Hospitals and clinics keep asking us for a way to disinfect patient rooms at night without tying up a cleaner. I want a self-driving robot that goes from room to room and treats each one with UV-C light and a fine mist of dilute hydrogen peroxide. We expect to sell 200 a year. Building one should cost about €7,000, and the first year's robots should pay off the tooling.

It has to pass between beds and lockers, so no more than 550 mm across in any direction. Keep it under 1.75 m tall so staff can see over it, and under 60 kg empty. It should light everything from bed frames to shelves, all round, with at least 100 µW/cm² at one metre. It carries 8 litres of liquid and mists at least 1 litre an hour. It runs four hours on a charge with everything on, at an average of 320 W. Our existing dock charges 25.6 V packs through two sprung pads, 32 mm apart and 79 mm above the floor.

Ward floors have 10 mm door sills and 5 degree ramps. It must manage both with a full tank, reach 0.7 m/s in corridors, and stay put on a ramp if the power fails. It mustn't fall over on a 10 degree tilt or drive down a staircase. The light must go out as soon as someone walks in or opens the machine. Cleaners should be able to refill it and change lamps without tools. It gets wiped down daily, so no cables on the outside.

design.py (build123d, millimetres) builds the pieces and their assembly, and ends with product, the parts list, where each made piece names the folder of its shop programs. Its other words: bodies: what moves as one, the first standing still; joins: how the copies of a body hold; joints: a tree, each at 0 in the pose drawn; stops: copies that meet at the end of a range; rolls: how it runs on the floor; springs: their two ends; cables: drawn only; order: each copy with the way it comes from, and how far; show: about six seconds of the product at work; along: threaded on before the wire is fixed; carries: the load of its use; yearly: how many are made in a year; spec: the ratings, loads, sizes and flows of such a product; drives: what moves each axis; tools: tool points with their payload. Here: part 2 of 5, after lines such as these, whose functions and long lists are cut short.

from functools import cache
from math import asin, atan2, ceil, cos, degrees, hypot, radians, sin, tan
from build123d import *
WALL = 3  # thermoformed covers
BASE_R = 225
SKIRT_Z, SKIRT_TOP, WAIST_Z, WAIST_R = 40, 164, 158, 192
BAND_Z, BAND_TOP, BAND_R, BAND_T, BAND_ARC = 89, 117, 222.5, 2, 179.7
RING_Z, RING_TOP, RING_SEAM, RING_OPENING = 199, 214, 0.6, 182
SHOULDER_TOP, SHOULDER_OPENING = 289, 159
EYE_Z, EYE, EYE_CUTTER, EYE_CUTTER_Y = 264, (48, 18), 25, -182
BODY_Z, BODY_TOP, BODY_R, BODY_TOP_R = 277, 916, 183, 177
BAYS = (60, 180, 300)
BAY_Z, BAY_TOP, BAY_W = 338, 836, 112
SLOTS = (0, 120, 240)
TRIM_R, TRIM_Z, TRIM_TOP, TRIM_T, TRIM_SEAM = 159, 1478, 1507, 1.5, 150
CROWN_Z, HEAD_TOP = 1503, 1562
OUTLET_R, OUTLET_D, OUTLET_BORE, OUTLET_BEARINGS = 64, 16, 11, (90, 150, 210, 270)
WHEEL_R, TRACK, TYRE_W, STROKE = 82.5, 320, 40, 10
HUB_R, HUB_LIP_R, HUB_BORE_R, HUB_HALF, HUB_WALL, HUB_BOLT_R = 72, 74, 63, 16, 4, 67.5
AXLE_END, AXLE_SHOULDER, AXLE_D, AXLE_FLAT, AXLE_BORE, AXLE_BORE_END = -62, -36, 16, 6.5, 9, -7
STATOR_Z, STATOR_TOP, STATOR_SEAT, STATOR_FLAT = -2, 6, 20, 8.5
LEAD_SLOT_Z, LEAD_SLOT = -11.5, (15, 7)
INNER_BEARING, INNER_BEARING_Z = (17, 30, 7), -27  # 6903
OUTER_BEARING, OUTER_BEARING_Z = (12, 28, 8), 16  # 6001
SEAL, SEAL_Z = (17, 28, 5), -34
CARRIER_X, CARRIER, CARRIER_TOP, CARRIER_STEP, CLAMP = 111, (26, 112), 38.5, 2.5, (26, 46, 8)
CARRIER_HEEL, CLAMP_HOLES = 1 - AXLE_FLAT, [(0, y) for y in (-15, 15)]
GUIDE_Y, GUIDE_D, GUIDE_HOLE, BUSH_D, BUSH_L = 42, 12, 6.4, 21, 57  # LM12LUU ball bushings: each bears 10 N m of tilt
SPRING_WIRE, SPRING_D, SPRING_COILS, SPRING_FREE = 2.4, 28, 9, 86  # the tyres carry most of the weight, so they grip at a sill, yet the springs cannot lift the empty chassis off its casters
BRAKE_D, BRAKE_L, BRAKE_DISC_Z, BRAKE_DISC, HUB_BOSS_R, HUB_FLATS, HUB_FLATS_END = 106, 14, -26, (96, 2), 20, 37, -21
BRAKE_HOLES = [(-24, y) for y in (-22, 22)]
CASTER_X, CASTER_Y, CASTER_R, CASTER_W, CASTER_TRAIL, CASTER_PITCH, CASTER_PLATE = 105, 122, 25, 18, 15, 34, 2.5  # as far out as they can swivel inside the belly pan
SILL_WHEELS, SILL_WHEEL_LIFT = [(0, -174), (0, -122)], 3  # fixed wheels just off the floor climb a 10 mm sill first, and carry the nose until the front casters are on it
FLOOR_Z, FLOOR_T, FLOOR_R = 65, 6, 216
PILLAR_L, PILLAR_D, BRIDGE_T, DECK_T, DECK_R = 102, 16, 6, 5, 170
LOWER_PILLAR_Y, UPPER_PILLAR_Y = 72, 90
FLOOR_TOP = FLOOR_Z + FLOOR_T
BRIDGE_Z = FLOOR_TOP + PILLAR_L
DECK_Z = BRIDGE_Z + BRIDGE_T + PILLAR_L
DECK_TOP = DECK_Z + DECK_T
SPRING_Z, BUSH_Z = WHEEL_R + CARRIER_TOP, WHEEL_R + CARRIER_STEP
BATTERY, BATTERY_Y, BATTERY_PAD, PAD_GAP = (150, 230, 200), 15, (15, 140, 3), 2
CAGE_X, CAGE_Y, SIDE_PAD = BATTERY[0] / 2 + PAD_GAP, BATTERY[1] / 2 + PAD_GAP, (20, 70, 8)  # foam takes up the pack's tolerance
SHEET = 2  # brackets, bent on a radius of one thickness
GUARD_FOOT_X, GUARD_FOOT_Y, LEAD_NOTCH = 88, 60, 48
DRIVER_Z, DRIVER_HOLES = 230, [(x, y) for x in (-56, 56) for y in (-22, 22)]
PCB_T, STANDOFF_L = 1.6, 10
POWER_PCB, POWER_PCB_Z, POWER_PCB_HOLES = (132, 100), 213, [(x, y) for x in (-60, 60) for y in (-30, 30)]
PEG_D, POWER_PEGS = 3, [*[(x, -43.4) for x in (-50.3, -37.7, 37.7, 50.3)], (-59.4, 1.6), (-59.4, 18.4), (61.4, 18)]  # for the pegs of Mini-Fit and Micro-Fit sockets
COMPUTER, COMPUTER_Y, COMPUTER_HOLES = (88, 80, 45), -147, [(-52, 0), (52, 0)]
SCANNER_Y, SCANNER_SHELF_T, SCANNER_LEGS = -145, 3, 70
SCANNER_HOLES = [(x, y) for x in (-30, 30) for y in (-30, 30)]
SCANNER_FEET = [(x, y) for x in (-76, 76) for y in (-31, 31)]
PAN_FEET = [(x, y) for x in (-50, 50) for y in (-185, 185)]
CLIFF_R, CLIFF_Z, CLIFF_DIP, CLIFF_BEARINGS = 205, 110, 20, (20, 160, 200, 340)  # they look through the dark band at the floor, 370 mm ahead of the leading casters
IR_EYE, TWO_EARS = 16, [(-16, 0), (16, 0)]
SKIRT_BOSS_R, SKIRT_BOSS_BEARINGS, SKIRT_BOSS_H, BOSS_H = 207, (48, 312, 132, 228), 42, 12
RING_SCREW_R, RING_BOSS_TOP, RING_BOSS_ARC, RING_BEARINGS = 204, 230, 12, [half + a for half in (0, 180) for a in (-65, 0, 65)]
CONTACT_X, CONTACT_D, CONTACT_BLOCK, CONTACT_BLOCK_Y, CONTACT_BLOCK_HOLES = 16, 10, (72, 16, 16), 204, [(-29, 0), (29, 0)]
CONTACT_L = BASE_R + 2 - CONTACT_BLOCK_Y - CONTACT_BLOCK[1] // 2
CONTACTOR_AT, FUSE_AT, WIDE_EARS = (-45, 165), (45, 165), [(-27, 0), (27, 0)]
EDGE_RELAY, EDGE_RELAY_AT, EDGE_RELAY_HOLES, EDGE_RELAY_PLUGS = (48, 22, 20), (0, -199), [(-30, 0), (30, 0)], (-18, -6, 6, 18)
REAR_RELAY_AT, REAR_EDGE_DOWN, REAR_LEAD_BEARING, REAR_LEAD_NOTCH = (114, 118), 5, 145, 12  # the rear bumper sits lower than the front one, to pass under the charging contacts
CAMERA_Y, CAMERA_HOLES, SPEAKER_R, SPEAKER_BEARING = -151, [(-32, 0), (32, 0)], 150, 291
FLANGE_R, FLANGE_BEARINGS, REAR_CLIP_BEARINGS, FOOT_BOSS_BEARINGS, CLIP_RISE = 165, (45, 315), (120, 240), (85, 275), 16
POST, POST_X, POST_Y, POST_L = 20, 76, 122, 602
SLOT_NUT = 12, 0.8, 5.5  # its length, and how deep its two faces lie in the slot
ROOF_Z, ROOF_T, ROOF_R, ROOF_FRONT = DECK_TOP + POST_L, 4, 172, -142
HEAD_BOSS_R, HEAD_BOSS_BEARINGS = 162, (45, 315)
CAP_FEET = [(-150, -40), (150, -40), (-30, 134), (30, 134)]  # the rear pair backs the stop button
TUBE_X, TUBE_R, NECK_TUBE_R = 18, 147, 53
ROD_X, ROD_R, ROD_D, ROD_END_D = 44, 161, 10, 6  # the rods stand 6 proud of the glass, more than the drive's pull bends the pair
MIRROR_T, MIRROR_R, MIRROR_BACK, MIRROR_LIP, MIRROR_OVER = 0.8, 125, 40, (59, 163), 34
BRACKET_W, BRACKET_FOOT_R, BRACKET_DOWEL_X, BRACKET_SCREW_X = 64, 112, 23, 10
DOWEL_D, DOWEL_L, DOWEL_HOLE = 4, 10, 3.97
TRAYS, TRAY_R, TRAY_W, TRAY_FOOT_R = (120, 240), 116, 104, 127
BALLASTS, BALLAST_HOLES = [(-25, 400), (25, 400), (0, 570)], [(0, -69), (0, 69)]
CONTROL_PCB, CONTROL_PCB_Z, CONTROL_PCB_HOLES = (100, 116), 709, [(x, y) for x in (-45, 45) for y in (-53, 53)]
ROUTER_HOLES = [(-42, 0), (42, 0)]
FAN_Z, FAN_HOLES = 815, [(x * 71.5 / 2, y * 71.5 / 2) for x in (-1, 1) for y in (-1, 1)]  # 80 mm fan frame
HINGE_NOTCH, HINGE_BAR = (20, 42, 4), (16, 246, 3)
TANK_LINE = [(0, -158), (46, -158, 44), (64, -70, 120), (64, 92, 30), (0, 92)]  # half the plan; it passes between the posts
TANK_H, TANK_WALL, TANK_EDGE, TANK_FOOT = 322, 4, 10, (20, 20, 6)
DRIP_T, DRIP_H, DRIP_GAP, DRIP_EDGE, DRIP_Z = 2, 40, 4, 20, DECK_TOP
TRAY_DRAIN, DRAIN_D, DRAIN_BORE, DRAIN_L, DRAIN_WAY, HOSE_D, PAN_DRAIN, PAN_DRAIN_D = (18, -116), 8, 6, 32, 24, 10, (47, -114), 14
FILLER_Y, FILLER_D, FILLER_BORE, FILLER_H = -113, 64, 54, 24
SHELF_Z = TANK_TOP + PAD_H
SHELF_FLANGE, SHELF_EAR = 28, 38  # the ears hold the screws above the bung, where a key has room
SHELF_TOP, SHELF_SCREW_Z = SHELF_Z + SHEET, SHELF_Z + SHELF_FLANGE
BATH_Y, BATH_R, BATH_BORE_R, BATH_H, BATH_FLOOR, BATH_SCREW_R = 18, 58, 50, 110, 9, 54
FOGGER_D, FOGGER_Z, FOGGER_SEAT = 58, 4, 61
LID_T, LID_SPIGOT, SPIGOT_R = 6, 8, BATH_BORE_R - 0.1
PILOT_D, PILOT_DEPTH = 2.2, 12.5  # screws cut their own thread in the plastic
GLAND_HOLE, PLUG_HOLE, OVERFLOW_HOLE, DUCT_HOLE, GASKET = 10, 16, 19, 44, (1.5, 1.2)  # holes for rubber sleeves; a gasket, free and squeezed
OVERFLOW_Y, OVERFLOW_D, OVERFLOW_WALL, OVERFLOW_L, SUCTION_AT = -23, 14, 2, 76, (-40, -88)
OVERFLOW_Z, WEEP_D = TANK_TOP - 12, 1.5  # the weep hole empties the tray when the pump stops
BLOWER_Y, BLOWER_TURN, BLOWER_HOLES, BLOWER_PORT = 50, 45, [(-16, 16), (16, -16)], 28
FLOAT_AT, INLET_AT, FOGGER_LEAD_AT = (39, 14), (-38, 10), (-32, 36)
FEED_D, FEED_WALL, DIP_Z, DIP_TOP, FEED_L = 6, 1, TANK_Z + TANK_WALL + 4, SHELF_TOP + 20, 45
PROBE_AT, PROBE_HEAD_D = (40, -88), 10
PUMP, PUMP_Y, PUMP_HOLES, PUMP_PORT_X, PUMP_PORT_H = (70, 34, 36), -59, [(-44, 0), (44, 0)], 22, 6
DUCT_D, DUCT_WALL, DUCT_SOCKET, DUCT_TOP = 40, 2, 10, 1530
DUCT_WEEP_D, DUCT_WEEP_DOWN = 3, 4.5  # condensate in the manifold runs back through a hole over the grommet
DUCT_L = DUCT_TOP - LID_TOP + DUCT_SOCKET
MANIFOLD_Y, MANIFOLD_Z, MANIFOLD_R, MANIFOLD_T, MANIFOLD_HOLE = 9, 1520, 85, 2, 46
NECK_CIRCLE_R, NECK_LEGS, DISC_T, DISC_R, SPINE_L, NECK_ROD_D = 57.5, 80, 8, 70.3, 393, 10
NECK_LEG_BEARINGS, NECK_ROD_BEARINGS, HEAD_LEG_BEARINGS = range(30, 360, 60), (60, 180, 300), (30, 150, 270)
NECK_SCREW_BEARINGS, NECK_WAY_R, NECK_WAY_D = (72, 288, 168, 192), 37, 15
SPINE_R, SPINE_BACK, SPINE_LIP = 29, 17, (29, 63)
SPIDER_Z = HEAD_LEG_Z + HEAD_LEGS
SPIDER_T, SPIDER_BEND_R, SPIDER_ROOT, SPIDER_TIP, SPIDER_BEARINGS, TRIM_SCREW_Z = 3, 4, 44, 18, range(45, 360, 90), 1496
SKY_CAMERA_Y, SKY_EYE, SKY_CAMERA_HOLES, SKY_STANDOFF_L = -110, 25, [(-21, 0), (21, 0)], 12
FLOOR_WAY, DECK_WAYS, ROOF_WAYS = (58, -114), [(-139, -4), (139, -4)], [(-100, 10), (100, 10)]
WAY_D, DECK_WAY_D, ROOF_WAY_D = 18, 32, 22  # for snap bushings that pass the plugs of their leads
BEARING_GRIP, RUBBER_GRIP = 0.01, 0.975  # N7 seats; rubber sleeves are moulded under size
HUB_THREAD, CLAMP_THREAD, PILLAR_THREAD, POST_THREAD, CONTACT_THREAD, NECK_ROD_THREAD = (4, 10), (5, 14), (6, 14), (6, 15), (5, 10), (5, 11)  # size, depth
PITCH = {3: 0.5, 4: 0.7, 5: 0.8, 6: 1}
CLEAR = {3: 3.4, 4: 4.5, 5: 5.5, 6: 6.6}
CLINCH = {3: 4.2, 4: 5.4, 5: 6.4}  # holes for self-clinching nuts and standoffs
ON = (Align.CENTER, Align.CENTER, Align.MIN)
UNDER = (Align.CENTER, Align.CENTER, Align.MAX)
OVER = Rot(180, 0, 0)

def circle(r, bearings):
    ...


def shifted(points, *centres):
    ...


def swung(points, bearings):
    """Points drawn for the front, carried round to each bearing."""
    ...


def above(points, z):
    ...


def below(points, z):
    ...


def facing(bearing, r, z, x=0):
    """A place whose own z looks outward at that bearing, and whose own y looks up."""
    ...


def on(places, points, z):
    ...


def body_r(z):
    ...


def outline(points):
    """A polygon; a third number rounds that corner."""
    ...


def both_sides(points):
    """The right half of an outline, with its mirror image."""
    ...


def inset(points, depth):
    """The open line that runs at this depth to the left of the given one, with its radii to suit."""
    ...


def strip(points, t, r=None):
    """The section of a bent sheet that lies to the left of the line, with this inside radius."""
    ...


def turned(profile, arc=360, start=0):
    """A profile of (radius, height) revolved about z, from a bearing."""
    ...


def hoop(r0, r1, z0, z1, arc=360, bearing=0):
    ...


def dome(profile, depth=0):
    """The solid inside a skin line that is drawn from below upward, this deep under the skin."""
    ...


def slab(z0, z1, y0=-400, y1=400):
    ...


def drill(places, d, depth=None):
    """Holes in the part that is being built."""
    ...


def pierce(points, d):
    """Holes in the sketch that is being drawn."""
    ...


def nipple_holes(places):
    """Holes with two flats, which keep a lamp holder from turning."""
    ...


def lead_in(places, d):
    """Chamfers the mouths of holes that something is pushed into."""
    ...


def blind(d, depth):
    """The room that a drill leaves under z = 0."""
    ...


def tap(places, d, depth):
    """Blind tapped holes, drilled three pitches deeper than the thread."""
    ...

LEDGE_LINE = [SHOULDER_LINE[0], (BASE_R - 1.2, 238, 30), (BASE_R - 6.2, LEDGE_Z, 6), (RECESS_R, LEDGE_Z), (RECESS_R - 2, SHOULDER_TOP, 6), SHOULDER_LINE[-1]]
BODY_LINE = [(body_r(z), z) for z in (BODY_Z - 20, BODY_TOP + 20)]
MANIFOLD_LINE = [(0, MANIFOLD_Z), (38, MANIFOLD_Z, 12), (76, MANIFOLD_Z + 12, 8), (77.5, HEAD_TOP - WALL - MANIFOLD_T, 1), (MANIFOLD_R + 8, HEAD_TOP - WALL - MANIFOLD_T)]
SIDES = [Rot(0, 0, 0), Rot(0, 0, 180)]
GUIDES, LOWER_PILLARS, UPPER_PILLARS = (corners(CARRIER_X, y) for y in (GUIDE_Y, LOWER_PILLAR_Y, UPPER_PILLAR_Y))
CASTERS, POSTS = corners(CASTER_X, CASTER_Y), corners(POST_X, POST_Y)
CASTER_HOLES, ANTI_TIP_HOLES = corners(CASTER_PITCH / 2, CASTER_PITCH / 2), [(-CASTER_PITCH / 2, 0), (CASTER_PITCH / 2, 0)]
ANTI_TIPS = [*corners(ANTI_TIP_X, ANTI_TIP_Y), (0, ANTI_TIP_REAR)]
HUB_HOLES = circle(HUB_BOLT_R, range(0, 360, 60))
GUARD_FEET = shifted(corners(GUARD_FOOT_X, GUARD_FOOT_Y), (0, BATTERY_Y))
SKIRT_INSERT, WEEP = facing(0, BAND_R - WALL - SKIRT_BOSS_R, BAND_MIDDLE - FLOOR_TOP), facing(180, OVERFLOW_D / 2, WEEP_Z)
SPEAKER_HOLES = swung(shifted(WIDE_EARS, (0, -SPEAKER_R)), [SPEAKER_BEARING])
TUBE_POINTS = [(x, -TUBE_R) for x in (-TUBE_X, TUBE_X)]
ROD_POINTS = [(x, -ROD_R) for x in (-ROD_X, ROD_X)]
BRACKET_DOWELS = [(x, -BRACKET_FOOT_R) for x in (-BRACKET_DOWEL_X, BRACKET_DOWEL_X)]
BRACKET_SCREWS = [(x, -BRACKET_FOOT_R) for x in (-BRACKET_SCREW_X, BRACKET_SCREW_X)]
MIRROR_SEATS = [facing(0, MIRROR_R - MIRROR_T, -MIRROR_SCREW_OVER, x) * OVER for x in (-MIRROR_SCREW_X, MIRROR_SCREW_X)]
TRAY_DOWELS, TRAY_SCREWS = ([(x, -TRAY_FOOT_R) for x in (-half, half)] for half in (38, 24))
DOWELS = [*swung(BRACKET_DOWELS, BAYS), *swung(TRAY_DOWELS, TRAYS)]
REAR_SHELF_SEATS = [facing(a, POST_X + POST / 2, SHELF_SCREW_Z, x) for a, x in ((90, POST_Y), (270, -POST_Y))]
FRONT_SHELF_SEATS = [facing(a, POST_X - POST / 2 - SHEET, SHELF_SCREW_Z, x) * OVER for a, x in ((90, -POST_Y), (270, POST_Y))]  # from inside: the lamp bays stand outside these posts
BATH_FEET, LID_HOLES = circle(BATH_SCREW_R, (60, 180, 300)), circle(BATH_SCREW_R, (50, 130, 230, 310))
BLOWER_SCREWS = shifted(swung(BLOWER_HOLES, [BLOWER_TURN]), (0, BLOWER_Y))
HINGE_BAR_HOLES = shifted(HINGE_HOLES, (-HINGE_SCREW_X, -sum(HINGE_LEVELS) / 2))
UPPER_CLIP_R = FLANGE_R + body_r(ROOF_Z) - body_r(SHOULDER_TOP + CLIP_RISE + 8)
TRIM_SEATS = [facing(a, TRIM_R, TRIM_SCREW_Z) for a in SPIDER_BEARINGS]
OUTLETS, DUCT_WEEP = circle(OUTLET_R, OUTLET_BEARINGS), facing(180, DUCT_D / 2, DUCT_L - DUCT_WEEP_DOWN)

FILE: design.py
# ================================================================ hub wheels and suspension
def axle_profile():
    bore, _, _ = INNER_BEARING
    tip, _, width = OUTER_BEARING
    end, shoulder = OUTER_BEARING_Z + width, INNER_BEARING_Z + INNER_BEARING[2]
    clamp, inner, seat, outer = AXLE_D / 2 - 0.015, bore / 2 + 0.005, STATOR_SEAT / 2 + 0.015, tip / 2 + 0.005  # h7, k5, press, k5
    return [(clamp - 0.5, AXLE_END), (clamp, AXLE_END + 0.5), (clamp, AXLE_SHOULDER), (inner - 0.3, AXLE_SHOULDER), (inner, AXLE_SHOULDER + 1), (inner, shoulder),
            (10, shoulder), (10, STATOR_Z - 2), (12, STATOR_Z - 2), (12, STATOR_Z), (seat, STATOR_Z), (seat, STATOR_TOP - 1), (seat - 0.3, STATOR_TOP),
            (8, STATOR_TOP), (8, OUTER_BEARING_Z), (outer, OUTER_BEARING_Z), (outer, end - 1), (outer - 0.3, end)]


def make_axle():
    """The fixed hollow axle; z runs outboard from the middle of the tyre."""
    profile = axle_profile()
    with BuildPart() as part:
        add(turned([(0, AXLE_END), *profile, (0, profile[-1][1])]))
        with Locations(Pos(0, 0, AXLE_END) * OVER):
            add(blind(AXLE_BORE, AXLE_BORE_END - AXLE_END), mode=Mode.SUBTRACT)
        for flat, z0, z1 in ((AXLE_FLAT, AXLE_END, AXLE_SHOULDER), (STATOR_FLAT, STATOR_Z, STATOR_TOP)):
            with Locations((flat + 5, 0, z0)):
                Box(10, 30, z1 - z0, align=ON, mode=Mode.SUBTRACT)
        with BuildSketch(Plane.YZ):  # the motor lead's way into the bore
            with Locations((0, LEAD_SLOT_Z)):
                SlotOverall(*LEAD_SLOT, rotation=90)
        extrude(amount=15, mode=Mode.SUBTRACT)
    return part.part


def hub_shell_profiles():
    """The bore from the axis to the mouth, and the outside from the mouth back to the axis."""
    seat, floor, face = OUTER_BEARING[1] / 2 - BEARING_GRIP, OUTER_BEARING_Z + OUTER_BEARING[2] + 0.2, HUB_HALF + HUB_WALL
    inside = [(0, floor + 1.3), (11.5, floor + 1.3), (11.5, floor), (seat, floor), (seat, HUB_HALF + 0.5), (seat + 0.5, HUB_HALF), (HUB_BORE_R - 3, HUB_HALF),
              (HUB_BORE_R - 3, 12), (HUB_BORE_R, 12), (HUB_BORE_R, 0.5 - HUB_HALF), (HUB_BORE_R + 0.5, -HUB_HALF)]
    outside = [(HUB_R - 0.5, -HUB_HALF), (HUB_R, 0.5 - HUB_HALF), (HUB_R, HUB_HALF), (HUB_LIP_R, HUB_HALF), (HUB_LIP_R, face - 0.5), (HUB_LIP_R - 0.5, face),
               (24, face), (18, face + 8), (0, face + 8)]
    return inside, outside


def make_hub_shell():
    inside, outside = hub_shell_profiles()
    with BuildPart() as part:
        add(turned([*inside, *outside]))
        tap(below(HUB_HOLES, -HUB_HALF), *HUB_THREAD)
    return part.part


def hub_cover_profiles():
    """The bore from the seal's end to the spigot, and the outside back from there."""
    seat, seal, spigot, face = INNER_BEARING[1] / 2 - BEARING_GRIP, SEAL[1] / 2, HUB_BORE_R - 0.05, -HUB_HALF - HUB_WALL
    inside = [(seal + 0.5, SEAL_Z), (seal, SEAL_Z + 0.5), (seal, SEAL_Z + SEAL[2]), (13, SEAL_Z + SEAL[2]), (13, INNER_BEARING_Z), (seat, INNER_BEARING_Z),
              (seat, -HUB_HALF - 0.5), (seat + 0.5, -HUB_HALF), (HUB_BORE_R - 4, -HUB_HALF), (HUB_BORE_R - 4, 3 - HUB_HALF)]
    outside = [(spigot - 0.5, 3 - HUB_HALF), (spigot, 2.5 - HUB_HALF), (spigot, -HUB_HALF), (HUB_LIP_R, -HUB_HALF), (HUB_LIP_R, face + 0.5), (HUB_LIP_R - 0.5, face),
               (HUB_BOSS_R, face), (HUB_BOSS_R, SEAL_Z + 0.5), (HUB_BOSS_R - 0.5, SEAL_Z)]
    return inside, outside


def make_hub_cover():
    inside, outside = hub_cover_profiles()
    with BuildPart() as part:
        add(turned([*inside, *outside]))
        drill(above(HUB_HOLES, -HUB_HALF), CLEAR[4])
        with Locations(*on(SIDES, [(HUB_FLATS / 2 + 5, 0)], SEAL_Z)):  # two flats drive the brake's disc
            Box(10, 2 * HUB_BOSS_R, HUB_FLATS_END - SEAL_Z, align=ON, mode=Mode.SUBTRACT)
    return part.part


def brake_seats():
    return [Pos(-CARRIER[0] / 2, y, -x) * Rot(0, -90, 0) for x, y in BRAKE_HOLES]


def make_carrier():
    """The block that clamps an axle, carries its brake and slides on two rods; its origin is on the axle."""
    with BuildPart() as part:
        with BuildSketch(Plane.YZ):
            add(outline(both_sides([(CLAMP[1] / 2, CARRIER_HEEL), (CLAMP[1] / 2, CARRIER_STEP), (CARRIER[1] / 2, CARRIER_STEP), (CARRIER[1] / 2, CARRIER_TOP)])))
            with Locations((0, -AXLE_D / 2)):
                SlotCenterToCenter(AXLE_D, AXLE_D, rotation=90, mode=Mode.SUBTRACT)
        extrude(amount=CARRIER[0] / 2, both=True)
        with Locations(*above([(0, -GUIDE_Y), (0, GUIDE_Y)], CARRIER_TOP)):
            CounterSinkHole(BUSH_D / 2, BUSH_D / 2 + 0.5, counter_sink_angle=90)
        tap(below(CLAMP_HOLES, CARRIER_HEEL), *CLAMP_THREAD)
        drill(brake_seats(), CLEAR[4])
    return part.part


def make_axle_clamp():
    with BuildPart() as part:
        with BuildSketch():
            RectangleRounded(CLAMP[0] - 2, CLAMP[1], 3)
            pierce(CLAMP_HOLES, CLEAR[5])
        extrude(amount=CLAMP[2])
    return part.part


def tie_rod(d, length, thread, depth):
    with BuildPart() as part:
        Cylinder(d / 2, length, align=ON)
        chamfer(part.edges().filter_by(GeomType.CIRCLE), 0.5)
        tap([Pos(0, 0, length), OVER], thread, depth)
    return part.part


def make_guide_rod():
    return tie_rod(GUIDE_D, PILLAR_L, *PILLAR_THREAD)


def make_pillar():
    return tie_rod(PILLAR_D, PILLAR_L, *PILLAR_THREAD)


def make_suspension_spring():
    with BuildPart() as part:
        add(hoop(SPRING_D / 2 - SPRING_WIRE, SPRING_D / 2, 0, BRIDGE_Z - SPRING_Z))
    return part.part


def make_bridge():
    with BuildPart() as part:
        with BuildSketch():
            RectangleRounded(CARRIER[0] + 2, 2 * UPPER_PILLAR_Y + 24, 8)
            pierce([(0, side * y) for side in (1, -1) for y in (GUIDE_Y, LOWER_PILLAR_Y, UPPER_PILLAR_Y)], CLEAR[6])
        extrude(amount=BRIDGE_T)
    return part.part


# ================================================================ chassis
def floor_taps():
    return {5: [*shifted(CASTER_HOLES, *CASTERS, *SILL_WHEELS), *shifted(ANTI_TIP_HOLES, *ANTI_TIPS)],
            4: [*GUARD_FEET, *PAN_FEET, *shifted(SCANNER_FEET, (0, SCANNER_Y)), *shifted(WIDE_EARS, CONTACTOR_AT, FUSE_AT), *shifted(CONTACT_BLOCK_HOLES, (0, CONTACT_BLOCK_Y)),
                *shifted(COMPUTER_HOLES, (0, COMPUTER_Y))],
            3: [*swung(shifted(TWO_EARS, (0, -CLIFF_R)), CLIFF_BEARINGS), *shifted(EDGE_RELAY_HOLES, EDGE_RELAY_AT, REAR_RELAY_AT)]}


def make_bottom_plate():
    wheel_x, brake_x, clamp_x, brake_y = TRACK / 2 - TYRE_W / 2 - 8, CARRIER_X + CARRIER[0] / 2 - 1.5, CARRIER_X - CARRIER[0] / 2 - 7, BRAKE_D / 2 + 6
    steps = [(BASE_R, WHEEL_R + 5), (wheel_x, WHEEL_R + 5, 6), (wheel_x, brake_y, 4), (brake_x, brake_y, 4), (brake_x, 27, 4), (clamp_x, 27, 4)]
    with BuildPart() as part:
        with BuildSketch():
            Circle(FLOOR_R)
            bay = outline([*steps, *[(x, -y, *r) for x, y, *r in reversed(steps)]])
            with Locations(*SIDES):
                add(bay, mode=Mode.SUBTRACT)
            pierce(GUIDES, GUIDE_HOLE)
            pierce(LOWER_PILLARS, CLEAR[6])
            pierce(circle(SKIRT_BOSS_R, SKIRT_BOSS_BEARINGS), CLEAR[4])
            pierce([FLOOR_WAY], WAY_D)
            pierce(circle(FLOOR_R, [REAR_LEAD_BEARING]), REAR_LEAD_NOTCH)  # a notch in the rim for the rear bumper's lead
            for d, points in floor_taps().items():
                pierce(points, d)
        extrude(amount=FLOOR_T)
    return part.part


def deck_taps():
    return {4: [*circle(FLANGE_R, FLANGE_BEARINGS + REAR_CLIP_BEARINGS + FOOT_BOSS_BEARINGS), *SPEAKER_HOLES], 5: swung(BRACKET_SCREWS, BAYS)}


def make_top_plate():
    with BuildPart() as part:
        with BuildSketch():
            Circle(DECK_R + 1)
            pierce(UPPER_PILLARS + POSTS, CLEAR[6])
            pierce(shifted(CAMERA_HOLES, (0, CAMERA_Y)), CLEAR[3])
            pierce(DECK_WAYS, DECK_WAY_D)
            pierce([TRAY_DRAIN], DRAIN_WAY)
            for d, points in deck_taps().items():
                pierce(points, d)
            pierce(DOWELS, DOWEL_HOLE)
        extrude(amount=DECK_T)
    return part.part


def make_battery_guard():
    """One side of the battery's cage: a foot, a lip over the pack and a flange at each end."""
    x, y, z = CAGE_X, CAGE_Y, BATTERY[2]
    with BuildPart() as part:
        with BuildSketch(Plane.XZ):
            add(strip([(x - 22, z + PAD_GAP), (x, z + PAD_GAP), (x, 0), (x + 19, 0)], SHEET))
        extrude(amount=GUARD_FOOT_Y + 14, both=True)
        with BuildSketch(Plane.XY.offset(10)):
            add(strip([(x - 26, y), (x, y), (x, -y), (x - 26, -y)], SHEET))
        extrude(amount=z - 16)
        drill([(GUARD_FOOT_X, side * GUARD_FOOT_Y, 0) for side in (1, -1)], CLEAR[4], 3)
        with BuildSketch():  # room for the motor's lead at full droop
            with Locations((GUARD_FOOT_X + 10, 0)):
                RectangleRounded(20, LEAD_NOTCH, 3)
        extrude(amount=SHEET, mode=Mode.SUBTRACT)
        drill(on([facing(90, x + SHEET, DRIVER_Z - FLOOR_TOP)], DRIVER_HOLES, 0), CLINCH[3], 3)
        for side in (1, -1):
            drill([Pos(u, side * y, POWER_PCB_Z - FLOOR_TOP + v) * Rot(90, 0, 0) for u, v in POWER_PCB_HOLES if u > 0], CLINCH[3], 3)
    return part.part


def make_scanner_shelf():
    with BuildPart() as part:
        with BuildSketch():
            RectangleRounded(170, 76, 9)
            with Locations(*shifted([FLOOR_WAY], (0, 8 - SCANNER_Y))):  # a notch guides the drip tray's hose
                SlotCenterToCenter(16, HOSE_D + 4, rotation=90, mode=Mode.SUBTRACT)
            pierce(SCANNER_FEET, CLEAR[4])
            pierce(SCANNER_HOLES, CLEAR[3])
        extrude(amount=SCANNER_SHELF_T)
    return part.part


def cover_boss(r, room, z, hole, height=BOSS_H):
    """A block with its origin on its screw, at radius r; its outer face follows the cover that it carries."""
    with BuildPart() as part:
        with BuildSketch():
            with Locations((0, -11)):
                RectangleRounded(26, 38, 3)
        extrude(amount=height)
        add(Pos(0, r, -z) * room, mode=Mode.INTERSECT)
        drill([(0, 0, 0)], hole, BOSS_H)
    return part.part


def make_skirt_boss():
    """It stands on the bottom plate; a skirt is screwed to the insert in its outer face."""
    with BuildPart() as part:
        add(cover_boss(SKIRT_BOSS_R, hoop(0, BAND_R - WALL - 0.05, SKIRT_Z, SKIRT_TOP), FLOOR_TOP, 5, SKIRT_BOSS_H))
        drill([SKIRT_INSERT], 5, 9)
    return part.part


def make_ring_boss():
    """It is bonded into the shoulder's wall and takes a screw of the base ring; its origin is on that screw."""
    (r0, z0), (r1, z1, _) = LEDGE_LINE[:2]
    foot, heel = RING_Z + WALL, RING_SCREW_R - 8
    wall = [(r0 + (r1 - r0) * (z - z0) / (z1 - z0) - WALL - 0.05, z) for z in (RING_TOP + 1, RING_BOSS_TOP)]
    with BuildPart() as part:
        with Locations((0, RING_SCREW_R, -foot)):
            add(turned([(heel, foot), (RING_SCREW_R + 7, foot), *wall, (RING_SCREW_R + 10, RING_BOSS_TOP), (heel, foot + BOSS_H)], RING_BOSS_ARC, -RING_BOSS_ARC / 2))
        drill([(0, 0, 0)], 5, 10)
    return part.part


def make_upper_shell_boss():
    return cover_boss(HEAD_BOSS_R, dome(BODY_LINE, WALL + 0.05), ROOF_Z - BOSS_H, 5)


def make_lower_shell_boss():
    return cover_boss(FLANGE_R, dome(BODY_LINE, WALL + 0.05), SHOULDER_TOP, CLEAR[4])


def make_contact_block():
    with BuildPart() as part:
        Box(*CONTACT_BLOCK, align=ON)
        drill(above(CONTACT_BLOCK_HOLES, 0), CLEAR[4])
        drill([facing(0, 0, CONTACT_BLOCK[2] / 2, x) for x in (-CONTACT_X, CONTACT_X)], CLEAR[5])
    return part.part


def make_charging_contact():
    with BuildPart() as part:
        Cylinder(CONTACT_D / 2, CONTACT_L, align=ON)
        chamfer(part.edges().filter_by(GeomType.CIRCLE), 0.5)
        tap([OVER], *CONTACT_THREAD)
    return part.part


def bare_board(size, holes, pegs=()):
    with BuildPart() as part:
        with BuildSketch():
            RectangleRounded(*size, 3)
            pierce(holes, 3.2)
            if pegs:
                pierce(pegs, PEG_D)
        extrude(amount=PCB_T)
    return part.part


def make_power_board():
    return bare_board(POWER_PCB, POWER_PCB_HOLES, POWER_PEGS)


def make_controller_board():
    return bare_board(CONTROL_PCB, CONTROL_PCB_HOLES)


# ================================================================ tower
def post_outline():
    """A 20 x 20 profile with four 6 mm slots."""
    side = [(-9.5, -10), (-3, -10), (-3, -8.2), (-5.5, -8.2), (-5.5, -6.7), (-3, -4.2), (3, -4.2), (5.5, -6.7), (5.5, -8.2), (3, -8.2), (3, -10), (9.5, -10)]
    return swung(side, range(0, 360, 90))


def make_post():
    with BuildPart() as part:
        with BuildSketch():
            Polygon(*post_outline(), align=None)
            Circle(2.5, mode=Mode.SUBTRACT)
        extrude(amount=POST_L)
        drill([(0, 0, 0), (0, 0, POST_L)], *POST_THREAD)
        drill([facing(90, 0, SHELF_SCREW_Z - DECK_TOP)], CLEAR[5])
    return part.part


def roof_taps():
    return [*CAP_FEET, *circle(UPPER_CLIP_R, REAR_CLIP_BEARINGS)]


def make_shoulder_plate():
    with BuildPart() as part:
        with BuildSketch():
            Circle(ROOF_R)
            with Locations((0, ROOF_FRONT - 20)):
                Rectangle(2 * ROOF_R, 40, mode=Mode.SUBTRACT)
            pierce(POSTS, CLEAR[6])
            pierce(circle(NECK_CIRCLE_R, NECK_LEG_BEARINGS), CLEAR[5])
            pierce([*swung(BRACKET_SCREWS, BAYS), *swung(TRAY_SCREWS, TRAYS), *circle(HEAD_BOSS_R, HEAD_BOSS_BEARINGS)], CLEAR[4])
            pierce(roof_taps(), 4)
            pierce([(0, 0)], 96)  # the duct, and the neck's wires round it
            pierce(ROOF_WAYS, ROOF_WAY_D)
        extrude(amount=ROOF_T)
    return part.part


def mirror_x(r):
    """Half the inside width of a lower reflector at this distance from the robot's axis."""
    return MIRROR_BACK + (MIRROR_LIP[0] - MIRROR_BACK) * (r - MIRROR_R) / (MIRROR_LIP[1] - MIRROR_R)


def make_lamp_bracket():
    """The end of a lamp bay: a shelf for two holders, a web and a foot. Its origin is on the robot's axis, level with the shelf."""
    foot, root, front = DECK_TOP - BAY_Z, MIRROR_R + 2 * SHEET, BODY_TOP_R - WALL - 1
    with BuildPart() as part:
        with BuildSketch(Plane.YZ):
            add(strip([(-root - 4, -SHEET), (-MIRROR_R - SHEET, -SHEET), (-MIRROR_R - SHEET, foot), (8 - BRACKET_FOOT_R, foot)], SHEET))
        extrude(amount=BRACKET_W / 2, both=True)
        with BuildSketch():
            add(outline(both_sides([(mirror_x(root + 4) - 1, -root - 4), (mirror_x(front) - 1, -front)])))
            Circle(front, mode=Mode.INTERSECT)
            add(nipple_holes(above(TUBE_POINTS, 0)), mode=Mode.SUBTRACT)
            pierce(ROD_POINTS, ROD_END_D + 0.3)
        extrude(amount=-SHEET)
        drill(above(BRACKET_DOWELS, foot), DOWEL_D + 0.4, 3)
        drill(above(BRACKET_SCREWS, foot), CLINCH[4], 3)
        drill(MIRROR_SEATS, CLINCH[3], 4)
    return part.part


def make_lower_reflector():
    half = (BAY_TOP - BAY_Z) / 2
    with BuildPart() as part:
        with BuildSketch():
            add(strip([(-MIRROR_LIP[0], -MIRROR_LIP[1]), (-MIRROR_BACK, -MIRROR_R), (MIRROR_BACK, -MIRROR_R), (MIRROR_LIP[0], -MIRROR_LIP[1])], MIRROR_T, 1.5))
        extrude(amount=half + MIRROR_OVER, both=True)
        drill([end * Pos(0, 0, -half) * seat for end in (Rot(0, 0, 0), Rot(0, 180, 0)) for seat in MIRROR_SEATS], CLEAR[3], 2)
    return part.part


def guard_rod_profile():
    half, r, end = (BAY_TOP - BAY_Z) / 2 - 0.1, ROD_D / 2, ROD_END_D / 2
    return [(r, half), (end, half), (end, half + 3.6), (end - 0.5, half + 4.1)]


def make_guard_rod():
    upper = guard_rod_profile()
    with BuildPart() as part:
        add(turned([(0, -upper[-1][1]), *[(r, -z) for r, z in reversed(upper)], *upper, (0, upper[-1][1])]))
    return part.part


def make_gear_tray():
    """A dry panel between two lamp bays, for three ballasts, a fan and a board or the router."""
    face, toe = facing(0, TRAY_R + SHEET, -DECK_TOP), -TRAY_FOOT_R - 8
    with BuildPart() as part:
        with BuildSketch(Plane.YZ):
            add(strip([(toe, 0), (-TRAY_R, 0), (-TRAY_R, POST_L), (toe, POST_L)], SHEET))
        extrude(amount=TRAY_W / 2, both=True)
        drill([face * Pos(0, FAN_Z)], 76, 3)
        drill(on([face], [*shifted(BALLAST_HOLES, *BALLASTS), *shifted(CONTROL_PCB_HOLES + ROUTER_HOLES, (0, CONTROL_PCB_Z))], 0), CLINCH[3], 3)
        drill([*on([face], shifted(FAN_HOLES, (0, FAN_Z)), 0), *above(TRAY_SCREWS, POST_L)], CLINCH[4], 3)
        drill(above(TRAY_DOWELS, 0), DOWEL_D + 0.4, 3)
    return part.part


def clip_seat():
    return facing(0, body_r(SHOULDER_TOP + CLIP_RISE + 8) - WALL - 0.2 - FLANGE_R, CLIP_RISE)


def make_shell_clip():
    """The angle that takes a screw of the rear shell; its origin is on its own screw."""
    seat = clip_seat().position
    with BuildPart() as part:
        with BuildSketch(Plane.YZ):
            add(strip([(seat.Y, seat.Z + 8), (seat.Y, 0), (6, 0)], SHEET))
        extrude(amount=8, both=True)
        drill([(0, 0, 0)], CLEAR[4], 3)
        drill([clip_seat()], CLINCH[4], 3)
    return part.part


def make_hinge_bar():
    """Takes the screws of both hinges, and spreads a pull on the open door over the shell."""
    with BuildPart() as part:
        with BuildSketch():
            RectangleRounded(*HINGE_BAR[:2], 3)
            pierce(HINGE_BAR_HOLES, 3)
        extrude(amount=HINGE_BAR[2])
    return part.part


def make_catch_plate():
    with BuildPart() as part:
        with BuildSketch():
            RectangleRounded(14, 30, 3)
        extrude(amount=1.5)
    return part.part


# ================================================================ mist unit
def tank_plan(depth):
    return outline(both_sides(inset(TANK_LINE, depth)[1:-1]))


def drip_form(depth):
    with BuildPart() as part:
        with BuildSketch(Plane.XY.offset(depth)):
            add(tank_plan(depth - DRIP_T - DRIP_GAP))
        extrude(amount=DRIP_H + 10, dir=(0, 0, 1), taper=-3)
        fillet(part.faces().sort_by(Axis.Z)[0].edges(), DRIP_EDGE - depth)
    return part.part


def make_drip_tray():
    """It reaches past the tank, its mouth and the shelf above, and drains under the robot."""
    with BuildPart() as part:
        add(drip_form(0) & slab(0, DRIP_H))
        add(drip_form(DRIP_T), mode=Mode.SUBTRACT)
        drill(above([TRAY_DRAIN], 0), DRAIN_BORE)
    return part.part


def tank_form(depth):
    with BuildPart() as part:
        with BuildSketch(Plane.XY.offset(depth)):
            add(tank_plan(depth))
        extrude(amount=TANK_H - 2 * depth, dir=(0, 0, 1))
        fillet(part.edges().filter_by(Plane.XY), TANK_EDGE - depth)
        with Locations((0, FILLER_Y, TANK_H - 10)):
            Cylinder(FILLER_D / 2 - depth, FILLER_H + 10 - depth, align=ON)
        if depth:  # the melt lies evenly round the neck's root
            fillet(part.edges().filter_by(GeomType.CIRCLE).filter_by(lambda e: e.is_closed).sort_by(Axis.Z)[0], depth + 1)
    return part.part

def tank_ports():
    return [((0, OVERFLOW_Y), OVERFLOW_HOLE), (SUCTION_AT, GLAND_HOLE), (PROBE_AT, GLAND_HOLE)]


def make_tank():
    """8 litres, and 0.4 of air above them. The mouth stands right behind the hatch, and no opening lies under the liquid."""
    with BuildPart() as part:
        add(tank_form(0))
        add(tank_form(TANK_WALL), mode=Mode.SUBTRACT)
        drill([(0, FILLER_Y, TANK_H + FILLER_H)], FILLER_BORE, TANK_WALL + 2)
        for point, d in tank_ports():
            drill(above([point], TANK_H), d, TANK_WALL + 2)
            lead_in(above([point], TANK_H), d)
    return part.part


def make_mist_shelf():
    x, y = POST_X - POST / 2, POST_Y + POST / 2
    with BuildPart() as part:
        with BuildSketch(Plane.XZ):
            add(strip([(-x, SHELF_EAR), (-x, 0), (x, 0), (x, SHELF_EAR)], SHEET))
        extrude(amount=y, both=True)
        with BuildSketch(Plane.YZ):  # the leads pass between the ears
            with Locations((0, SHELF_EAR)):
                RectangleRounded(2 * (y - POST), 2 * (SHELF_EAR - SHELF_FLANGE), 4)
        extrude(amount=x, both=True, mode=Mode.SUBTRACT)
        with BuildSketch():
            with Locations((0, y)):  # the floor ends over the tank, so what runs off it reaches the drip tray
                RectangleRounded(104, 96, 4)
            with Locations((0, FILLER_Y - 20)):
                SlotCenterToCenter(40, FILLER_D + 6, rotation=90)
        extrude(amount=SHEET, mode=Mode.SUBTRACT)
        for points, d in (([(0, OVERFLOW_Y)], OVERFLOW_D + 6), ([SUCTION_AT, PROBE_AT], PROBE_HEAD_D + 3),
                          (shifted(BATH_FEET, (0, BATH_Y)), CLEAR[3]), (shifted(PUMP_HOLES, (0, PUMP_Y)), CLINCH[3])):
            drill(above(points, 0), d, SHEET + 1)
        drill([Pos(0, 0, -SHELF_Z) * seat for seat in REAR_SHELF_SEATS], CLINCH[5], POST + SHEET + 1)
        drill([Pos(0, 0, -SHELF_Z) * seat for seat in FRONT_SHELF_SEATS], CLEAR[5], SHEET + 1)
    return part.part


def bath_profile():
    return [(0, FOGGER_Z), (FOGGER_SEAT / 2, FOGGER_Z), (FOGGER_SEAT / 2, BATH_FLOOR), (BATH_BORE_R, BATH_FLOOR), (BATH_BORE_R, BATH_H - 2), (BATH_BORE_R + 0.7, BATH_H)]


def make_atomiser_tray():
    with BuildPart() as part:
        add(turned([(0, 0), (BATH_R, 0), (BATH_R, BATH_H), *reversed(bath_profile())]))
        drill([(0, OVERFLOW_Y - BATH_Y, 0)], OVERFLOW_D, BATH_FLOOR + 1)
        lead_in(below([(0, OVERFLOW_Y - BATH_Y)], 0), OVERFLOW_D)
        with Locations(*above(LID_HOLES, BATH_H), *below(BATH_FEET, 0)):
            add(blind(PILOT_D, PILOT_DEPTH), mode=Mode.SUBTRACT)
    return part.part


def lid_ports():
    return [((x, y - BATH_Y), d) for (x, y), d in (((0, BLOWER_Y), BLOWER_PORT), (FLOAT_AT, 10.2), (INLET_AT, GLAND_HOLE), (FOGGER_LEAD_AT, PLUG_HOLE))]


def lid_groove():
    return BATH_BORE_R - 2, -5.7, -2.3  # for a 2.5 mm cord


def make_atomiser_lid():
    r, (root, z0, z1) = SPIGOT_R, lid_groove()
    with BuildPart() as part:
        add(turned([(0, -LID_SPIGOT), (r - 0.5, -LID_SPIGOT), (r, 0.5 - LID_SPIGOT), (r, z0), (root, z0), (root, z1), (r, z1), (r, 0), (BATH_R, 0), (BATH_R, LID_T), (0, LID_T)]))
        with Locations((0, -BATH_Y, LID_T)):
            CounterBoreHole(DUCT_D / 2 - DUCT_WALL, DUCT_HOLE / 2, DUCT_SOCKET)
        for point, d in lid_ports():
            drill(above([point], 0), d)
        lead_in([(0, -BATH_Y, LID_T)], DUCT_HOLE)
        for point, d in lid_ports()[2:]:
            lead_in(above([point], LID_T), d)
        drill(above(LID_HOLES, 0), CLEAR[3])
        with Locations(*above(shifted(BLOWER_SCREWS, (0, -BATH_Y)), LID_T)):
            add(blind(PILOT_D, PILOT_DEPTH), mode=Mode.SUBTRACT)
    return part.part


def pipe(d, wall, length):
    with BuildPart() as part:
        add(hoop(d / 2 - wall, d / 2, 0, length))
    return part.part


def make_overflow_pipe():
    with BuildPart() as part:
        add(pipe(OVERFLOW_D, OVERFLOW_WALL, OVERFLOW_L))
        drill([WEEP], WEEP_D, OVERFLOW_WALL + 1)
    return part.part


def make_dip_tube():
    return pipe(FEED_D, FEED_WALL, DIP_TOP - DIP_Z)


def make_feed_pipe():
    return pipe(FEED_D, FEED_WALL, FEED_L)


def make_mist_duct():
    with BuildPart() as part:
        add(pipe(DUCT_D, DUCT_WALL, DUCT_L))
        drill([DUCT_WEEP], DUCT_WEEP_D, DUCT_WALL + 1)
    return part.part


def manifold_form():
    return dome(inset(MANIFOLD_LINE, MANIFOLD_T) + [(MANIFOLD_LINE[-1][0] + 1, HEAD_TOP)])


def make_mist_manifold():
    """A funnel that is bonded under the head cap; its origin is under its own middle, on the floor."""
    with BuildPart() as part:
        add(dome(MANIFOLD_LINE + [(MANIFOLD_LINE[-1][0], HEAD_TOP - WALL)]))
        add(manifold_form(), mode=Mode.SUBTRACT)
        add(hoop(MANIFOLD_R, 2 * MANIFOLD_R, MANIFOLD_Z, HEAD_TOP), mode=Mode.SUBTRACT)
        drill([(0, -MANIFOLD_Y, MANIFOLD_Z)], MANIFOLD_HOLE, 8)
    return part.part


def outlet_profile():
    r, barb, grip = OUTLET_D / 2, 0.3, WALL + 0.3  # it snaps into the cap
    return [(r - 0.6, -8), (r + barb, -grip - 0.8), (r + barb, -grip), (r, -grip), (r, 0), (14, 0), (14, 4), (12, 9), (8, 12)]


def make_mist_outlet():
    profile = outlet_profile()
    with BuildPart() as part:
        add(turned([(OUTLET_BORE / 2, profile[0][1]), *profile, (OUTLET_BORE / 2, profile[-1][1])]))
    return part.part


# ================================================================ neck and head frame
def disc_taps():
    return [facing(a, DISC_R, DISC_T / 2) for a in NECK_SCREW_BEARINGS]


def make_neck_flange():
    with BuildPart() as part:
        with BuildSketch():
            Circle(DISC_R)
            pierce([(0, 0)], DUCT_D + 1)
            add(nipple_holes([Rot(0, 0, a) * Pos(0, -NECK_TUBE_R) for a in SLOTS]), mode=Mode.SUBTRACT)
            pierce(circle(NECK_WAY_R, NECK_ROD_BEARINGS), NECK_WAY_D)
            pierce(circle(NECK_CIRCLE_R, NECK_ROD_BEARINGS), CLEAR[5])
            pierce(circle(NECK_CIRCLE_R, NECK_LEG_BEARINGS), 5)
        extrude(amount=DISC_T)
        tap(disc_taps(), 3, 6)
    return part.part


def make_neck_rod():
    return tie_rod(NECK_ROD_D, SPINE_L, *NECK_ROD_THREAD)


def make_neck_reflector():
    """One side of the three-sided spine; the lamp holders clamp its two end flanges."""
    half = SPINE_L / 2
    with BuildPart() as part:
        with BuildSketch():
            add(strip([(SPINE_LIP[0], -SPINE_LIP[1]), (SPINE_BACK, -SPINE_R), (-SPINE_BACK, -SPINE_R), (-SPINE_LIP[0], -SPINE_LIP[1])], MIRROR_T, 1.5))
        extrude(amount=half - 4, both=True)
        with BuildSketch(Plane.YZ):
            add(strip([(-NECK_TUBE_R - 15, -half), (-SPINE_R, -half), (-SPINE_R, half), (-NECK_TUBE_R - 15, half)], MIRROR_T, 1.5))
        extrude(amount=SPINE_BACK - 4, both=True)
        with BuildSketch():
            add(nipple_holes([Pos(0, -NECK_TUBE_R)]))
        extrude(amount=half, both=True, mode=Mode.SUBTRACT)
    return part.part


def make_head_spider():
    """Four tapered arms with upturned ends take the trim ring's screws; a tongue carries the ceiling camera."""
    reach = TRIM_R - TRIM_T - 0.3
    wrist = reach - 20
    with BuildPart() as part:
        with BuildSketch():
            Circle(DISC_R)
            with Locations(*[Rot(0, 0, a) for a in SPIDER_BEARINGS]):
                add(outline(both_sides([(SPIDER_TIP / 2, -wrist), (SPIDER_ROOT / 2, 10 - DISC_R)])))
            with Locations((0, SKY_CAMERA_Y / 2 - 10)):
                RectangleRounded(58, -SKY_CAMERA_Y, 6)
            pierce([(0, 0)], DUCT_D + 2)
            pierce(circle(NECK_CIRCLE_R, HEAD_LEG_BEARINGS), CLEAR[5])
            pierce(shifted(SKY_CAMERA_HOLES, (0, SKY_CAMERA_Y)), CLINCH[3])
        extrude(amount=SPIDER_T)
        for a in SPIDER_BEARINGS:
            with BuildSketch(Plane.YZ.rotated((0, 0, a))):
                add(strip([(-reach, TRIM_SCREW_Z - SPIDER_Z + 7), (-reach, 0), (-wrist, 0)], SPIDER_T, SPIDER_BEND_R))
            extrude(amount=SPIDER_TIP / 2, both=True)
        drill([Pos(0, 0, -SPIDER_Z) * seat for seat in TRIM_SEATS], CLINCH[3], SPIDER_T + 3)
    return part.part


# ================================================================ bought parts
@cache
def screw(standard, d, length):
    """The origin is under the head, and the shank points down."""
    r, h = {"ISO4762": ({3: 2.75, 4: 3.5, 5: 4.25, 6: 5}.get(d), d), "ISO7380": (0.95 * d, 0.55 * d), "TAPPING": (2.75, 2.4)}[standard]
    head = [(r, 0), (r, 0.9 * h), (0.9 * r, h)] if standard == "ISO4762" else [(r, 0), (r, 0.15 * h), (0.85 * r, 0.55 * h), (0.45 * r, h)]
    tip = [(0.3, -length), (d / 2, 2.3 - length)] if standard == "TAPPING" else [(0.39 * d, -length), (d / 2, 0.12 * d - length)]
    with BuildPart() as part:
        add(turned([(0, -length), *tip, (d / 2, 0), *head, (0, h)]))
        with BuildSketch(Plane.XY.offset(h)):
            RegularPolygon(0.41 * d if standard == "ISO4762" else 0.31 * d, 6, major_radius=False)
        extrude(amount=-0.55 * h, mode=Mode.SUBTRACT)
    return part.part


@cache
def nut(d, across, height):
    with BuildPart() as part:
        with BuildSketch():
            RegularPolygon(across / 2, 6, major_radius=False)
            Circle(d / 2, mode=Mode.SUBTRACT)
        extrude(amount=height)
    return part.part


@cache
def ring(bore, outside, height, z=0):
    return hoop(bore / 2, outside / 2, z, z + height)


def dowel():
    r = DOWEL_D / 2
    return turned([(0, 0), (r - 0.2, 0), (r, 0.6), (r, DOWEL_L - 0.6), (r - 0.2, DOWEL_L), (0, DOWEL_L)])


@cache
def clinch_nut(d):
    shank, (body, height) = CLINCH[d], {3: (6.3, 1.5), 4: (7.9, 2), 5: (8.7, 2)}[d]
    return turned([(d / 2, -0.9), (shank / 2, -0.9), (shank / 2, 0), (body / 2, 0), (body / 2, height), (d / 2, height)])


def make_slot_nut():
    """For the 6 mm slot of a 20 x 20 profile, whose face is z = 0; a sprung ball, left undrawn, keeps it at its height"""
    with BuildPart() as part:
        with BuildSketch(Plane.XZ):
            add(outline(both_sides([(2.9, -SLOT_NUT[2]), (5.2, -3.2), (5.2, -1.8), (2.9, -1.8), (2.9, -SLOT_NUT[1])])))
        extrude(amount=SLOT_NUT[0] / 2, both=True)
        drill([(0, 0, 0)], 5)
    return part.part


@cache
def spacer(d, length, stud):
    """A hexagon spacer that stands on z = 0, with a stud below and a tapped hole above."""
    with BuildPart() as part:
        with BuildSketch():
            RegularPolygon((d + 3) / 2, 6, major_radius=False)
        extrude(amount=length)
        Cylinder(d / 2, stud, align=UNDER)
        drill([(0, 0, length)], d, 12)
    return part.part


def spacer_threads(d, length, stud):
    return [thread(True, d, (0, 0, 0), (0, 0, -stud)), thread(False, d, (0, 0, length), (0, 0, length - 12))]


def thread(male, d, start, end, pitch=None):
    return {"male": male, "d": d, "pitch": pitch or PITCH[d], "from": list(start), "to": list(end)}


def bearing_rings(size):
    bore, outside, width = size
    between = bore + 0.32 * (outside - bore)
    return ring(bore, between, width), ring(between + 0.1, outside, width)


def cased(size, holes, d, sockets=(), fins=0):
    """A unit in a case on z = 0, with ears for its screws and keyed sockets (x, y, z, width, depth, height)."""
    with BuildPart() as part:
        Box(*size, align=ON)
        fillet(part.edges().filter_by(Axis.Z), 3)
        with BuildSketch():
            RectangleRounded(*[2 * max(abs(p[k]) for p in holes) + 2 * d + 3 for k in (0, 1)], 2)
            pierce(holes, CLEAR[d])
        extrude(amount=2)
        for x, y, z, *box in sockets:
            with Locations((x, y, z)):
                Box(*box)
        if fins:
            with Locations((0, 0, size[2])), GridLocations(size[0] / (fins + 1), 0, fins, 1):
                Box(size[0] / (2 * fins + 2), size[1], 8, mode=Mode.SUBTRACT)
    return part.part


def make_stator():
    with BuildPart() as part:
        with BuildSketch(Plane.XY.offset(-5)):  # the lamination stack, 27 teeth
            Circle(55.5)
            Circle(35, mode=Mode.SUBTRACT)
            with PolarLocations(54, 27):
                Rectangle(6, 2.5, mode=Mode.SUBTRACT)
        extrude(amount=16)
        add(turned([(37, -10, 3), (50.5, -10, 3), (50.5, 14.5, 3), (37, 14.5, 3)]))  # windings
        with BuildSketch(Plane.XY.offset(STATOR_Z)):
            Circle(36)
            with BuildSketch(mode=Mode.SUBTRACT):
                Circle(STATOR_SEAT / 2)
                with Locations((STATOR_FLAT + 5.05, 0)):
                    Rectangle(10, 20, mode=Mode.SUBTRACT)
        extrude(amount=STATOR_TOP - STATOR_Z)
        with Locations((20, 0, STATOR_Z)):  # the Hall board, where the lead ends
            Box(10, 22, 11, align=UNDER)
    return part.part


def make_magnet_ring():
    with BuildPart() as part:
        add(hoop(59, HUB_BORE_R, -6, 12))
        with PolarLocations(57.8, 30):
            with Locations((0, 0, 3)):
                Box(3.4, 10, 16)
    return part.part


def make_tyre():
    half, bore = TYRE_W / 2, HUB_R * RUBBER_GRIP
    return turned([(bore, -HUB_HALF), (HUB_LIP_R + 0.3, -HUB_HALF), (HUB_LIP_R + 0.3, -half), (WHEEL_R, -half, 7), (WHEEL_R, half, 7), (HUB_LIP_R + 0.3, half),
                   (HUB_LIP_R + 0.3, HUB_HALF), (bore, HUB_HALF)])


def make_encoder_head():
    with BuildPart() as part:
        with Locations((-27, 0, STATOR_Z)):
            Box(10, 18, 11, align=UNDER)
    return part.part


def make_brake_body():
    """Springs clamp the disc until the coil draws the armature back. It is centred on the axle and screwed to the carrier."""
    r, back, face, bore = BRAKE_D / 2, AXLE_SHOULDER, AXLE_SHOULDER + BRAKE_L, HUB_BOSS_R + 0.5
    pilot = INNER_BEARING[0] / 2 + 0.05
    with BuildPart() as part:
        add(turned([(pilot, back), (r, back), (r, face), (bore, face), (bore, back + 1.2), (pilot, back + 1.2)]))
        add(ring(0, BRAKE_DISC[0] + 1, BRAKE_DISC[1] + 0.4, BRAKE_DISC_Z - 0.2), mode=Mode.SUBTRACT)
        drill(above(BRAKE_HOLES, back), 4, 7)
    return part.part


def make_brake_disc():
    with BuildPart() as part:
        with BuildSketch(Plane.XY.offset(BRAKE_DISC_Z)):
            Circle(BRAKE_DISC[0] / 2)
            with BuildSketch(mode=Mode.SUBTRACT):
                Circle(HUB_BOSS_R + 0.05)
                Rectangle(HUB_FLATS + 0.1, BRAKE_D, mode=Mode.INTERSECT)
        extrude(amount=BRAKE_DISC[1])
    return part.part


def make_caster_plate():
    with BuildPart() as part:
        with BuildSketch():
            RectangleRounded(CASTER_PITCH + 12, CASTER_PITCH + 12, 5)
            pierce(CASTER_HOLES, CLEAR[5])
        extrude(amount=-CASTER_PLATE)
        Cylinder(15, 7.5, align=UNDER)
        Cylinder(4, 12, align=UNDER)
        with Locations((0, 0, -10.7)):
            Cylinder(6, 1.5, align=UNDER)
    return part.part


def make_caster_fork():
    hub = CASTER_R - FLOOR_Z
    with BuildPart() as part:
        with BuildSketch(Plane.YZ):
            add(outline([(-12, -8), (CASTER_TRAIL - 7, hub - 6, 3), (CASTER_TRAIL + 7, hub - 6, 3), (CASTER_TRAIL + 2, -8)]))
        extrude(amount=12, both=True)
        with Locations((0, 0, -10.6)):
            Box(20, 80, 60, align=UNDER, mode=Mode.SUBTRACT)
        add(ring(8.1, 32, 3, -10.6))
        drill([(0, 0, -9)], 8.1, 3)
        with Locations((0, CASTER_TRAIL, hub)):
            Cylinder(3, 24, rotation=(0, 90, 0))
    return part.part


def fixed_fork(r, lift, holes, width):
    """The fork of a fixed castor whose wheel has this radius and width, and hangs this far off the floor."""
    hub, (x, y) = r + lift - FLOOR_Z, [max(abs(p[k]) for p in holes) for k in (0, 1)]
    with BuildPart() as part:
        with BuildSketch(Plane.YZ):
            add(outline(both_sides([(7, hub - 6, 3), (max(y, 7) + 3, 0)])))
        extrude(amount=width / 2 + 3, both=True)
        Box(width + 2, 80, 60, align=UNDER, mode=Mode.SUBTRACT)
        with BuildSketch():
            RectangleRounded(2 * x + 12, 2 * max(y, 4) + 12, 5)
            pierce(holes, CLEAR[5])
        extrude(amount=-CASTER_PLATE)
        with Locations((0, 0, hub)):
            Cylinder(3, width + 6, rotation=(0, 90, 0))
    return part.part


def caster_wheel(r, width):
    tread, boss, rim = width / 2, width / 2 + 0.8, r - 7
    return turned([(3.05, -boss), (8, -boss), (8, 2 - tread), (rim, 2 - tread), (rim, -tread), (r, -tread, 4), (r, tread, 4), (rim, tread), (rim, tread - 2), (8, tread - 2), (8, boss), (3.05, boss)])


def make_battery():
    with BuildPart() as part:
        Box(BATTERY[0] - 8, BATTERY[1] - 8, BATTERY[2], align=ON)
        with Locations((0, 0, 0), (0, 0, BATTERY[2] - 14)):  # end caps
            Box(*BATTERY[:2], 14, align=ON)
        fillet(part.edges().filter_by(Axis.Z), 4)
        chamfer(part.faces().sort_by(Axis.Z)[-1].edges(), 2)
        with Locations((0, BATTERY[1] / 2 - 4, 59)):
            Box(76, 12, 16)
    return part.part


def make_scanner():
    with BuildPart() as part:
        Box(70, 70, 24, align=ON)
        fillet(part.edges().filter_by(Axis.Z), 6)
        add(turned([(0, 24), (31, 24), (31, 28), (29, 28), (27, 48), (29, 48), (29, 53, 3), (0, 53)]))
        drill(above(SCANNER_HOLES, 0), 3, 8)
        with Locations((34, 0, 16)):
            Box(4, 16, 12)
    return part.part


def make_depth_camera():
    """It hangs under z = 0 and looks toward -y."""
    with BuildPart() as part:
        Box(90, 24, 27, align=UNDER)
        fillet(part.edges().filter_by(Axis.Y), 8)
        with BuildSketch(Plane.XZ.offset(12)):
            with Locations((0, EYE_Z - DECK_Z)):
                RectangleRounded(EYE[0] - 3, EYE[1] - 2, 3)
        extrude(amount=7)
        drill(above(CAMERA_HOLES, 0), 3, 7)
    return part.part


def barbed(hole, length, grip):
    """The side of a sleeve that snaps into a hole whose mouth is at z = 0."""
    r = hole / 2 - 0.05
    return [(r - 0.3, -length), (r - 0.3, -grip - 2.5), (r + 0.5, -grip - 0.3), (r + 0.5, -grip), (r, -grip), (r, 0)]
